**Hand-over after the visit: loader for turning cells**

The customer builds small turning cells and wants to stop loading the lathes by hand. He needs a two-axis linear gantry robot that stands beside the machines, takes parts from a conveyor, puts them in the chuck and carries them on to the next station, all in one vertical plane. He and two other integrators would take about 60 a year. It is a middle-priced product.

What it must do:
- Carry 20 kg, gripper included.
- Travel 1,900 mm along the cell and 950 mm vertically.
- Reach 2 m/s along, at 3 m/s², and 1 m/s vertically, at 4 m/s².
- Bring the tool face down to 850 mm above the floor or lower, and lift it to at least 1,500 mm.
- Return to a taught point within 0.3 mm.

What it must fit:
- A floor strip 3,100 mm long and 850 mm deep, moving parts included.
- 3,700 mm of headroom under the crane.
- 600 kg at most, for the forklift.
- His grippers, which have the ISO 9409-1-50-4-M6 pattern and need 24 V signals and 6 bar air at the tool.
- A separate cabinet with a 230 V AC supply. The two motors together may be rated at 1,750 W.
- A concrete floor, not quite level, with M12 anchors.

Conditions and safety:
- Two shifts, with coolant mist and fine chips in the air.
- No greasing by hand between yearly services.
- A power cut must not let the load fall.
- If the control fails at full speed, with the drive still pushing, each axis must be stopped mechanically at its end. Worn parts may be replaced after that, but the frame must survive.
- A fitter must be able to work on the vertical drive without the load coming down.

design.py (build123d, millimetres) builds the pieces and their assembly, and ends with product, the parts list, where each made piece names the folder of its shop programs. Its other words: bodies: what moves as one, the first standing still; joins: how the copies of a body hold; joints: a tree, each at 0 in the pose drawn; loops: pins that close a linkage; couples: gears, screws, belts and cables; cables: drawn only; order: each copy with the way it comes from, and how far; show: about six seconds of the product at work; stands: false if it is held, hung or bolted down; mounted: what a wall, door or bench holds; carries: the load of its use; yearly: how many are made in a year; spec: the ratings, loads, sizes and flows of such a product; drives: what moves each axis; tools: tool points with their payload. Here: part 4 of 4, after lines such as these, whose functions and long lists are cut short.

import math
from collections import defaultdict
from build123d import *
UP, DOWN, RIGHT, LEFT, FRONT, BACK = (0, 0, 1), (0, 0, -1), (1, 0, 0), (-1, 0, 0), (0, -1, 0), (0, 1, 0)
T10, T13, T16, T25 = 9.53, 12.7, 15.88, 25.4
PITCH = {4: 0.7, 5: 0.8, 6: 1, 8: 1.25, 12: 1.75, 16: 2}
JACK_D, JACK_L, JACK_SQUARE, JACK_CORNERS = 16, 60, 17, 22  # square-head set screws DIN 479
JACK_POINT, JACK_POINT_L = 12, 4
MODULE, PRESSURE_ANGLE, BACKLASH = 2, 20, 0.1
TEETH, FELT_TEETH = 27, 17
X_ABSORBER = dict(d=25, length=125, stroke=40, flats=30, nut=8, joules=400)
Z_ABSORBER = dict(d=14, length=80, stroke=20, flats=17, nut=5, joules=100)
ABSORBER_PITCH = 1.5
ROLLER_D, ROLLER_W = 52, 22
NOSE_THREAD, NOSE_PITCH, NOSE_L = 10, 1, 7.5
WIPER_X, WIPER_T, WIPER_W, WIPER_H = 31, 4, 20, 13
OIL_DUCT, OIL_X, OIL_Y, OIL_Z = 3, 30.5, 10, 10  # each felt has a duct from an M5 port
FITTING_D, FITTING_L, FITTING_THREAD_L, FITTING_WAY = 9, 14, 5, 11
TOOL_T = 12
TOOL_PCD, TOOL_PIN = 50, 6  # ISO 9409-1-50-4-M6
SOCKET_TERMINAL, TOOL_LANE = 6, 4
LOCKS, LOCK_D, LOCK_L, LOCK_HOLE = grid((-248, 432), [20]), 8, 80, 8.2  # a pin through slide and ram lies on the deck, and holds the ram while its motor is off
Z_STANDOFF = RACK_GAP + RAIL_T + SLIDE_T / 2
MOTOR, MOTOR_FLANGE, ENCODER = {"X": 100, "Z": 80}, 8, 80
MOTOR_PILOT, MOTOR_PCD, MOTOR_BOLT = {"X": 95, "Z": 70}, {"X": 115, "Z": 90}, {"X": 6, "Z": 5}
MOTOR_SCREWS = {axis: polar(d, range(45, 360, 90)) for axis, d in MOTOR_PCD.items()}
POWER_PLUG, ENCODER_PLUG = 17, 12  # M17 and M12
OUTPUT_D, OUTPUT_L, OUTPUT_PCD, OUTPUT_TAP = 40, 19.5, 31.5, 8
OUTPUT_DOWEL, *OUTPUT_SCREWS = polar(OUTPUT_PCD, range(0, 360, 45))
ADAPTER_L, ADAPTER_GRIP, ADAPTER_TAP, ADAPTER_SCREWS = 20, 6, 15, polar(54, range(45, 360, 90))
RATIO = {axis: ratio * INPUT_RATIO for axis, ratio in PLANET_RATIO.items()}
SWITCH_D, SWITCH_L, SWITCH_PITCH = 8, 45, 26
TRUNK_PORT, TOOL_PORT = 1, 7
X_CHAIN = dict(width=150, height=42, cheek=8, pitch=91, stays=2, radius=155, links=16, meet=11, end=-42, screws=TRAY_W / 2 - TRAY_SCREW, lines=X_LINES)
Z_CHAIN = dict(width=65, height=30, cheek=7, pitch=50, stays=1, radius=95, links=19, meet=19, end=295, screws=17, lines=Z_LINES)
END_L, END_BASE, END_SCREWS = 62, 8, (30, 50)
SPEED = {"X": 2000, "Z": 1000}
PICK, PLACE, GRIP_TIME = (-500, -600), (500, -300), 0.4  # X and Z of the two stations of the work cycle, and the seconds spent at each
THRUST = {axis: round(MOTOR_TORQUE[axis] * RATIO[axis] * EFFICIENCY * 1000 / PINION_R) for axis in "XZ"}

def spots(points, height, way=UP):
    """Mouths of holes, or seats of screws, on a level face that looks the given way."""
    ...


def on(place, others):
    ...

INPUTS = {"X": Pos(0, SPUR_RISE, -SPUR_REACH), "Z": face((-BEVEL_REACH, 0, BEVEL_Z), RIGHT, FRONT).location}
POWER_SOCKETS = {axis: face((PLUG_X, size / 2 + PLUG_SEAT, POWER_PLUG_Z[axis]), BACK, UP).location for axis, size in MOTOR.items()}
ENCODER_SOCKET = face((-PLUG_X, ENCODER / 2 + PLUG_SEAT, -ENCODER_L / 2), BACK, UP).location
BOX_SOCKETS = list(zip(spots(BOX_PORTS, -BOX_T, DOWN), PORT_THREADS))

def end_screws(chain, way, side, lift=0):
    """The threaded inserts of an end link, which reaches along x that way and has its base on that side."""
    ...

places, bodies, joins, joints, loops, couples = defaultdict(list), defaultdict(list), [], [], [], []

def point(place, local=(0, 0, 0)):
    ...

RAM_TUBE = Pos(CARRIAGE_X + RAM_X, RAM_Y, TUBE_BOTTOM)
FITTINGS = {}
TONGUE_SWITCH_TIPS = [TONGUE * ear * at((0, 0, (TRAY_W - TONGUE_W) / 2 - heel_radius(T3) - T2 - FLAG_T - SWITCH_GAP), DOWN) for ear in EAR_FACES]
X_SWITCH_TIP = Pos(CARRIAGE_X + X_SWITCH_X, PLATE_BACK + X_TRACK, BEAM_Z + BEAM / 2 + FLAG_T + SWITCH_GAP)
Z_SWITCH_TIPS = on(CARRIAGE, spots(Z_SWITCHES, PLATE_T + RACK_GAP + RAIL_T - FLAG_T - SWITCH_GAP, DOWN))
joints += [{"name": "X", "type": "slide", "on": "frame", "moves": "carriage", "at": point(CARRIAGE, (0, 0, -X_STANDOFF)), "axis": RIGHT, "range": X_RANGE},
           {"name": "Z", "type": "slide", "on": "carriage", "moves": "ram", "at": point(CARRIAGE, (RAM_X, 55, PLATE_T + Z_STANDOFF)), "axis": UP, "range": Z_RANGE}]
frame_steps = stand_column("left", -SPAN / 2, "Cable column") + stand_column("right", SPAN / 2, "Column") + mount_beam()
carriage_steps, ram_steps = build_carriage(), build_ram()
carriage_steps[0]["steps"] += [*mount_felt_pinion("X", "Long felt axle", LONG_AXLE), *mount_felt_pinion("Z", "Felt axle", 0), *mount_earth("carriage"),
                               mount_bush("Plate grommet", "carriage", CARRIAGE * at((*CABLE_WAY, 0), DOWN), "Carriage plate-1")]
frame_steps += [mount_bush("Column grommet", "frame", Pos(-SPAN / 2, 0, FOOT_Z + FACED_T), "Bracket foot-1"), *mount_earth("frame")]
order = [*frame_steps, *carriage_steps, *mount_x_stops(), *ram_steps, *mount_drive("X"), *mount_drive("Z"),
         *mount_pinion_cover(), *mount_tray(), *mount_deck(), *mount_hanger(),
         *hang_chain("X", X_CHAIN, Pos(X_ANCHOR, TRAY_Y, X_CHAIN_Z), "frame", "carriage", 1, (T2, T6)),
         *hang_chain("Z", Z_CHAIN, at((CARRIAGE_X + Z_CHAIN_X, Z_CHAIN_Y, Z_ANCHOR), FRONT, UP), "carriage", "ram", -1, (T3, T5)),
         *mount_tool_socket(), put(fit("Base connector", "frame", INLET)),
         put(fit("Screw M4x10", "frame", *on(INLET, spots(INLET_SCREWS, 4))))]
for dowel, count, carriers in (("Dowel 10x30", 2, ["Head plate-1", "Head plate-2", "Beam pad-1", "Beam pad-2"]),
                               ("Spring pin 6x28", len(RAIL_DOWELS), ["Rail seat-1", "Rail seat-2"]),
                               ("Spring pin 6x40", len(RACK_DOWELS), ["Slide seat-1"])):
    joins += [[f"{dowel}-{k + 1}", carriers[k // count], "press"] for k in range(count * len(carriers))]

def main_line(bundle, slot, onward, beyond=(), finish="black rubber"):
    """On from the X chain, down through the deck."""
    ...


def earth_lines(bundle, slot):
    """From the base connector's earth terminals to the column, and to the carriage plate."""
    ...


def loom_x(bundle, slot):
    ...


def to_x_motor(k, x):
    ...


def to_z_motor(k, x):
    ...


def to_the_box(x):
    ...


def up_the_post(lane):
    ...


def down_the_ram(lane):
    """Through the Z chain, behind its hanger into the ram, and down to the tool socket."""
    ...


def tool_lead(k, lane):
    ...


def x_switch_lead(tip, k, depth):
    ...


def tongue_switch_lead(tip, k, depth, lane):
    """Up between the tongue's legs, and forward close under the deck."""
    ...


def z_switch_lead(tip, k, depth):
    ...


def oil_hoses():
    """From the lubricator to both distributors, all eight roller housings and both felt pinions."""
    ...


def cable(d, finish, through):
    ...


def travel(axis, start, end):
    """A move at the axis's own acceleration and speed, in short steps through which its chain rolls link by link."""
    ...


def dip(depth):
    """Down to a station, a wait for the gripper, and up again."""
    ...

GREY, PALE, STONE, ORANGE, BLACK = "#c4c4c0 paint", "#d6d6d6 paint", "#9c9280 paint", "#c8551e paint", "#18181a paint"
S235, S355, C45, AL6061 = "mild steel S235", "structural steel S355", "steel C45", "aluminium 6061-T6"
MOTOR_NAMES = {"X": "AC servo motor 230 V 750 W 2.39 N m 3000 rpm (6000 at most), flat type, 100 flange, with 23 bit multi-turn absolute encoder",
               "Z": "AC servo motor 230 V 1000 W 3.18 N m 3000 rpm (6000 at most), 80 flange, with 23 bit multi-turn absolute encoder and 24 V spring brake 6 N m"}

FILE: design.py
REDUCER_NAMES = {"X": f"planetary reducer {RATIO['X']}:1 with offset input, size 64, output flange ISO 9409-1-31.5, 39 N m (62 peak), with clamp hub for a 19 shaft",
                 "Z": f"right-angle planetary reducer {RATIO['Z']}:1, size 64, output flange ISO 9409-1-31.5, 60 N m (108 peak), with clamp hub for a 19 shaft"}
BEARING_NAME = "double-row angular contact ball bearing 3201-2RS C3, 12 x 32 x 15.9"
FELT_NAME = "lubricating felt pinion, module 2, 17 teeth, left hand, on its axle"


def made(material, finish, *names):
    return {name: {"folder": name.lower().replace(" ", "_"), "material": material, "finish": finish} for name in names}


def bought(name, material, finish, grams, threads=(), **more):
    return {"bought": name, "material": material, "finish": finish, "grams": grams, "threads": list(threads), **more}


def standard(norm, finish, *names):
    return {name: {"bought": f"{norm} {name.split()[-1]}", "finish": finish} for name in names}


def threads(mouths, d, depth, pitch=None, male=False):
    return [{"male": male, "d": d, "pitch": pitch or PITCH[d], "from": point(mouth), "to": point(mouth, (0, 0, -depth))} for mouth in mouths]


def absorber(size, grams):
    name = f"hydraulic shock absorber M{size['d']} x {ABSORBER_PITCH}, stroke {size['stroke']}, {size['joules']} J in an emergency"
    return bought(name, "steel", "blackened steel", grams, threads([Pos()], size["d"], size["length"], ABSORBER_PITCH, male=True))


def absorber_nut(size, grams):
    return bought(f"lock nut M{size['d']} x {ABSORBER_PITCH}", "steel", "blackened steel", grams, threads([Pos(0, 0, size["nut"])], size["d"], size["nut"], ABSORBER_PITCH))


def oil_way(axis, z):
    """From the fitting of the axis's last roller housing to the back of its felt."""
    felt = point(places[f"{axis} roller housing"][-1], (OIL_X, WIPER_H - ROLLER_D / 2 + OIL_DUCT, z))
    return {"of": "oil", "bar": 0.2, "in": point(FITTINGS[axis, 4], (0, 0, FITTING_L - 2)), "out": felt, "bore": 2}


def drive_pieces(axis, stator_grams, rotor_grams, housing_grams, sun_grams):
    motor, reducer = MOTOR_NAMES[axis], REDUCER_NAMES[axis]
    return {f"{axis} stator": bought(motor, "steel", "#2c2e30 paint", stator_grams, threads([POWER_SOCKETS[axis]], POWER_PLUG, 8, 1)),
            f"{axis} rotor": bought(motor, "steel", "steel", rotor_grams),
            f"{axis} encoder": bought(motor, "PBT-GF30", "#3c4042 plastic", 160, threads([ENCODER_SOCKET], ENCODER_PLUG, 8, 1)),
            f"{axis} reducer housing": bought(reducer, "steel", STONE, housing_grams, threads(on(INPUTS[axis], spots(ADAPTER_SCREWS, ADAPTER_L, DOWN)), 4, 8)),
            f"{axis} output bearing": bought(reducer, "steel", "steel", 150),
            f"{axis} planet carrier": bought(reducer, "steel", "steel", 390, threads(spots(OUTPUT_SCREWS, OUTPUT_L), 5, OUTPUT_TAP)),
            f"{axis} sun": bought(reducer, "steel", "steel", sun_grams)}


def motor_adapter(axis, grams):
    return bought(f"adapter plate, {MOTOR[axis]} flange on a size 64 gearbox", AL6061, STONE, grams, threads(spots(MOTOR_SCREWS[axis], 0, DOWN), MOTOR_BOLT[axis], ADAPTER_TAP))


def chain_pieces(axis, chain, side, link_grams, end_grams):
    name = f"energy chain {chain['width']} x {chain['height']}, pitch {chain['pitch']}, bend radius {chain['radius']}, self-supporting, end links with strain relief and M5 brass inserts"
    return {f"{axis} chain link": bought(name, "PA6-GF30", "#222224 plastic", link_grams),
            f"{axis} chain fixed end": bought(name, "PA6-GF30", "#222224 plastic", end_grams, threads(end_screws(chain, -1, -1), 5, END_BASE)),
            f"{axis} chain moving end": bought(name, "PA6-GF30", "#222224 plastic", end_grams, threads(end_screws(chain, 1, side), 5, END_BASE))}


product = {
    "name": "Two-axis linear gantry robot",
    "yearly": 60,
    "pieces": {
        **made(S235, GREY, "Base plate", "Column", "Cable column", "Foot gusset", "Head plate", "Head gusset", "Bracket foot", "Bracket upright", "Bracket rib",
               "Beam", "Beam pad", "Rail seat"),
        **made(S235, PALE, "Ram", "Slide seat", "Tool plate"),
        **made(S235, BLACK, "Tray bracket", "Stand post", "Stand plate", "Finger guard", "Flag"),
        **made(S355, BLACK, "Long tray side", "Short tray side", "Deck", "Deck tongue", "Post foot", "Post cheek", "Post web", "Chain hanger"),
        **made(S235, "zinc steel", "Switch bracket", "Felt carrier"),
        **made(S355, "zinc steel", "Z catch"),
        **made(S355, "blackened steel", "Z stop", "Striker"),
        **made(C45, "steel", "Vee rack", "Vee rail", "Z slide", "Z rack"),
        **made(C45, "blackened steel", "Bolt sleeve", "X stop", "Clamp disc", "Absorber holder"),
        **made("alloy steel 42CrMo4", "blackened steel", "X stud", "Z stud"),
        **made("bearing steel 100Cr6", "steel", "Vee roller"),
        **made(AL6061, ORANGE, "Carriage plate"),
        **made("aluminium 5052-H32", BLACK, "Type plate"),
        **made(AL6061, BLACK, "X roller housing", "Z roller housing"),
        **made("PA12", "#1c1c1c plastic", "Pinion cover"),
        **made("felt", "grey felt", "Wiper"),
        **drive_pieces("X", 1650, 700, 1150, 190),
        **drive_pieces("Z", 1800, 850, 1600, 250),
        "Z bevel pinion": bought(REDUCER_NAMES["Z"], "steel", "steel", 240),
        "X spur pinion": bought(REDUCER_NAMES["X"], "steel", "steel", 185),
        "Motor adapter": motor_adapter("Z", 210),
        "X motor adapter": motor_adapter("X", 370),
        "Z brake": bought(MOTOR_NAMES["Z"], "steel", "#2c2e30 paint", 700),
        **chain_pieces("X", X_CHAIN, 1, 120, 115),
        **chain_pieces("Z", Z_CHAIN, -1, 36, 58),
        "Bearing outer ring": bought(BEARING_NAME, "bearing steel 100Cr6", "steel", 42),
        "Bearing inner ring": bought(BEARING_NAME, "bearing steel 100Cr6", "steel", 16),
        "Circlip": bought("circlip DIN 472 32 x 1.2", "spring steel", "blackened steel", 2.2, flexible=True),
        "Pinion": bought(f"helical flange pinion for ISO 9409-1-31.5, module {MODULE}, {TEETH} teeth, left hand, case-hardened, flanks ground to quality 6 with tip relief",
                         "case-hardening steel 16MnCr5", "steel", 235),
        "Felt pinion": bought(FELT_NAME, "felt", "grey felt", 4),
        "Felt axle": bought(FELT_NAME, "steel", "steel", 29, threads([Pos()], 6, 8, male=True)),
        "Long felt axle": bought(FELT_NAME, "steel", "steel", 50, threads([Pos()], 6, T10, male=True)),
        "Lubricator": bought("battery lubricator with a 400 cm3 oil cartridge and four metered outlets", "PA6", "#303234 plastic", 900),
        "Oil distributor": bought("progressive oil distributor, four outlets for 4 mm hose", AL6061, "aluminium", 120),
        "Oil fitting": bought("push-in fitting for 4 mm hose, M5 with sealing ring", "brass", "nickel", 5, threads([Pos()], 5, FITTING_THREAD_L, male=True)),
        "X absorber": absorber(X_ABSORBER, 400),
        "Z down absorber": absorber(Z_ABSORBER, 80),
        "Z up absorber": absorber(Z_ABSORBER, 80),
        "Absorber nut M25": absorber_nut(X_ABSORBER, 18),
        "Absorber nut M14": absorber_nut(Z_ABSORBER, 4),
        "Lock pin": bought(f"hardened detent pin {LOCK_D} x {LOCK_L} with L grip", "stainless steel 420", "steel", 48),
        "Cable cleat": bought("split cable clamp block for four lines of 4 to 8", "PA6", "black plastic", 30),
        "Signal box": bought("sensor distribution box 24 V, six M8 and two M12 sockets", "PBT-GF30", "black plastic", 220,
                             [threads([mouth], d, 8, 1)[0] for mouth, d in BOX_SOCKETS]),
        "Signal plug M8": bought("keyed M8 plug, 3 poles, 24 V 4 A", "brass", "black plastic", 7, threads([Pos()], 8, 7, 1, male=True)),
        "Signal plug M12": bought("keyed M12 plug, 12 poles, 24 V 1.5 A", "brass", "black plastic", 16, threads([Pos()], 12, 7, 1, male=True)),
        # Leads come with their plug at one end and crimped contacts at the other, which is threaded toward the base and clicks into its module there
        "Power plug": bought("keyed M17 angle plug, 3 + earth + brake pair, 630 V 16 A", "zinc", "black plastic", 45, threads([Pos()], POWER_PLUG, 7, 1, male=True)),
        "Encoder plug": bought("keyed M12 angle plug, 8 poles, 30 V 2 A", "zinc", "black plastic", 25, threads([Pos()], ENCODER_PLUG, 7, 1, male=True)),
        "Switch": bought("inductive proximity sensor M8 x 45, 24 V PNP, flush, 2 mm", "brass", "nickel", 14, threads([Pos(0, 0, SWITCH_L)], SWITCH_D, SWITCH_L, 1, male=True)),
        "Base connector": bought("modular heavy-duty connector, size 16B bulkhead, 400 V 16 A, with signal and air modules", "aluminium A380", "#8c8e90 paint", 260),
        "Tool socket": bought("hybrid flange socket for a 22 hole, 24 V signals and 6 mm air", "PA6-GF30", "black plastic", 18),
        "Buffer": bought("polyurethane buffer 20 x 20 with M6 stud", "TPU", "#d8d4c4 plastic", 10, threads([Pos()], 6, 10, male=True)),
        "Grommet": bought("cable grommet for a 32 hole in 5 mm sheet", "rubber EPDM", "black rubber", 4),
        "Plate grommet": bought("split cable grommet for a 20 hole", "rubber EPDM", "black rubber", 3),
        "Ram grommet": bought("split cable grommet for a 32 hole", "rubber NBR", "black rubber", 3),
        "Column grommet": bought("split multi-hole cable grommet with strain relief, for a 60 hole", "rubber EPDM", "black rubber", 55),
        "Earth lug": bought("earth ring terminal DIN 46234, M6, 4 mm2", "copper", "tin", 2),
        "Beam plug": bought("ribbed end plug for tube 140 x 140 x 8", "LDPE", "#202022 plastic", 70),
        "Ram plug": bought("ribbed end plug for tube 80 x 80 x 4", "LDPE", "#202022 plastic", 27),
        "Wide washer M6": bought("wide washer ISO 7093 M6", "steel", "zinc steel", 2.8),
        "Small washer M10": bought("small washer ISO 7092 M10", "steel", "blackened steel", 2.1),
        **{f"Spring pin {d}x{length}": bought(f"spring pin ISO 8752 {d} x {length}", "spring steel", "steel", grams) for d, length, grams in ((5, 12, 1.2), (6, 28, 3.9), (6, 40, 5.6))},
        # Screws are of class 8.8 or better, the studs' clamp screws of 10.9; all but the levelling and earth screws go in with thread locker
        "Levelling screw": bought(f"square-head set screw DIN 479 M{JACK_D} x {JACK_L}", "steel", "zinc steel", 115, threads([Pos()], JACK_D, JACK_L - JACK_POINT_L, male=True)),
        "Roller nut": {"bought": f"ISO4035 M{NOSE_THREAD}x{NOSE_PITCH}", "finish": "blackened steel"},
        "Switch nut": {"bought": "ISO4035 M8x1", "finish": "zinc steel"},
        **standard("ISO4762", "zinc steel", "Screw M4x10", "Screw M4x12", "Screw M5x14", "Screw M5x16", "Screw M5x20", "Screw M5x30", "Screw M6x20", "Screw M6x25",
                   "Screw M6x35", "Screw M8x16", "Screw M8x20", "Screw M8x25", "Screw M12x30"),
        **standard("ISO4762", "blackened steel", "Screw M4x25", "Screw M8x40", "Screw M16x60"),
        **standard("ISO7380", "blackened steel", "Button screw M4x10", "Button screw M5x8", "Button screw M5x10", "Button screw M5x12",
                   "Button screw M6x10", "Button screw M6x16", "Button screw M6x20"),
        **standard("ISO10642", "blackened steel", "Countersunk screw M4x12", "Countersunk screw M6x16", "Countersunk screw M6x20", "Countersunk screw M8x20"),
        **standard("ISO10642", "zinc steel", "Countersunk screw M4x25"),
        **standard("ISO2338", "steel", "Dowel 10x30"),
        **standard("ISO4032", "blackened steel", "Nut M4"),
        **standard("ISO7040", "zinc steel", "Lock nut M6"),
    },
    "bodies": dict(bodies),
    "joins": joins,
    # The ranges of X and Z are the controller's; past them a limit switch cuts the drive, and an absorber stops the axis from full speed
    "joints": joints,
    "loops": loops,
    "couples": couples,
    "drives": [{"joint": axis, "by": [f"{axis} stator-1", f"{axis} rotor-1"], "rated": THRUST[axis], "peak": 3 * THRUST[axis], "speed": SPEED[axis], "brake": axis == "Z"} for axis in "XZ"],
    "tools": [{"on": "Tool plate-1", "at": point(RAM_TUBE, (0, 0, -TOOL_T)), "payload_kg": 20}],
    # Supply rails, all from the cabinet, behind its isolator and 16 A breaker, through the base connector:
    #   X drive, 3 x 230 V, 3.8 A rated, limited to 11.4 A -> X motor cable, 4 x 0.75 mm2 with earth -> X stator
    #   Z drive, 3 x 230 V, 5.2 A rated, limited to 15.6 A -> Z motor cable, 4 x 0.75 mm2 with earth -> Z stator
    #   brake output of the Z drive, 24 V 0.55 A -> a 0.25 mm2 pair in the Z motor cable -> Z brake
    #   encoder ports of both drives, 5 V 0.2 A -> an encoder cable each, three pairs
    #   24 V supply, fused 1.25 A, and PLC inputs -> signal cable -> signal box -> four limit switches, two reference switches, tool socket
    #   protective earth, 4 mm2 -> a screw on the left column, and one on the carriage plate
    #   air, 6 bar -> 6 mm hose -> tool socket; the valves belong to the gripper
    # The cabinet's two-channel stop button brakes both drives, drops the Z brake and removes torque.
    "cables": [
        main_line(0, -1, to_z_motor(0, loom_x(0, -1))),  # Z motor and brake
        main_line(0, 0, to_z_motor(1, loom_x(0, 0))),  # Z encoder
        main_line(0, 1, up_the_post(TOOL_LANE), down_the_ram(TOOL_LANE), "black plastic"),  # air
        main_line(1, -1, to_the_box(loom_x(1, -1))),  # signals
        main_line(1, 0, to_x_motor(1, loom_x(1, 0))),  # X encoder
        main_line(1, 1, to_x_motor(0, loom_x(1, 1))),  # X motor
        cable(6, "black rubber", tool_lead(TOOL_PORT, -TOOL_LANE)),  # tool signals
        *earth_lines(0, 1.75),
        x_switch_lead(X_SWITCH_TIP, 0, 110),
        *[tongue_switch_lead(tip, *lead) for tip, lead in zip(TONGUE_SWITCH_TIPS, ((2, 82, -6), (3, 90, 6)))],
        *[z_switch_lead(tip, *lead) for tip, lead in zip(Z_SWITCH_TIPS, ((5, 76), (4, 70), (6, 64)))],
        *oil_hoses(),
    ],
    # The ram stays on the hoist until its motor is on; oil hoses are laid on the bench, and cables before the cleats and sockets are screwed tight
    "order": order,
    # It fetches a part from low on the left, lifts it, sets it down higher on the right and returns
    "show": [*travel("X", 0, PICK[0]), *dip(PICK[1]), *travel("X", PICK[0], PLACE[0]), *dip(PLACE[1]), *travel("X", PLACE[0], 0)],
    "carries": [{"on": ["Tool plate-1"], "newtons": 280}],  # 20 kg lifted at 4 m/s2
    "stands": False,
    "mounted": ["Base plate-1", "Base plate-2"],  # levelled, grouted and held by eight M12 anchors that belong to the floor
    "spec": {"grams": 470000,
             "volts": 230, "watts": 1750, "mates": [["Tool plate-1", f"PCD {TOOL_PCD}"]], "flows": [oil_way("X", OIL_Z), oil_way("Z", Z_STANDOFF)]},
}
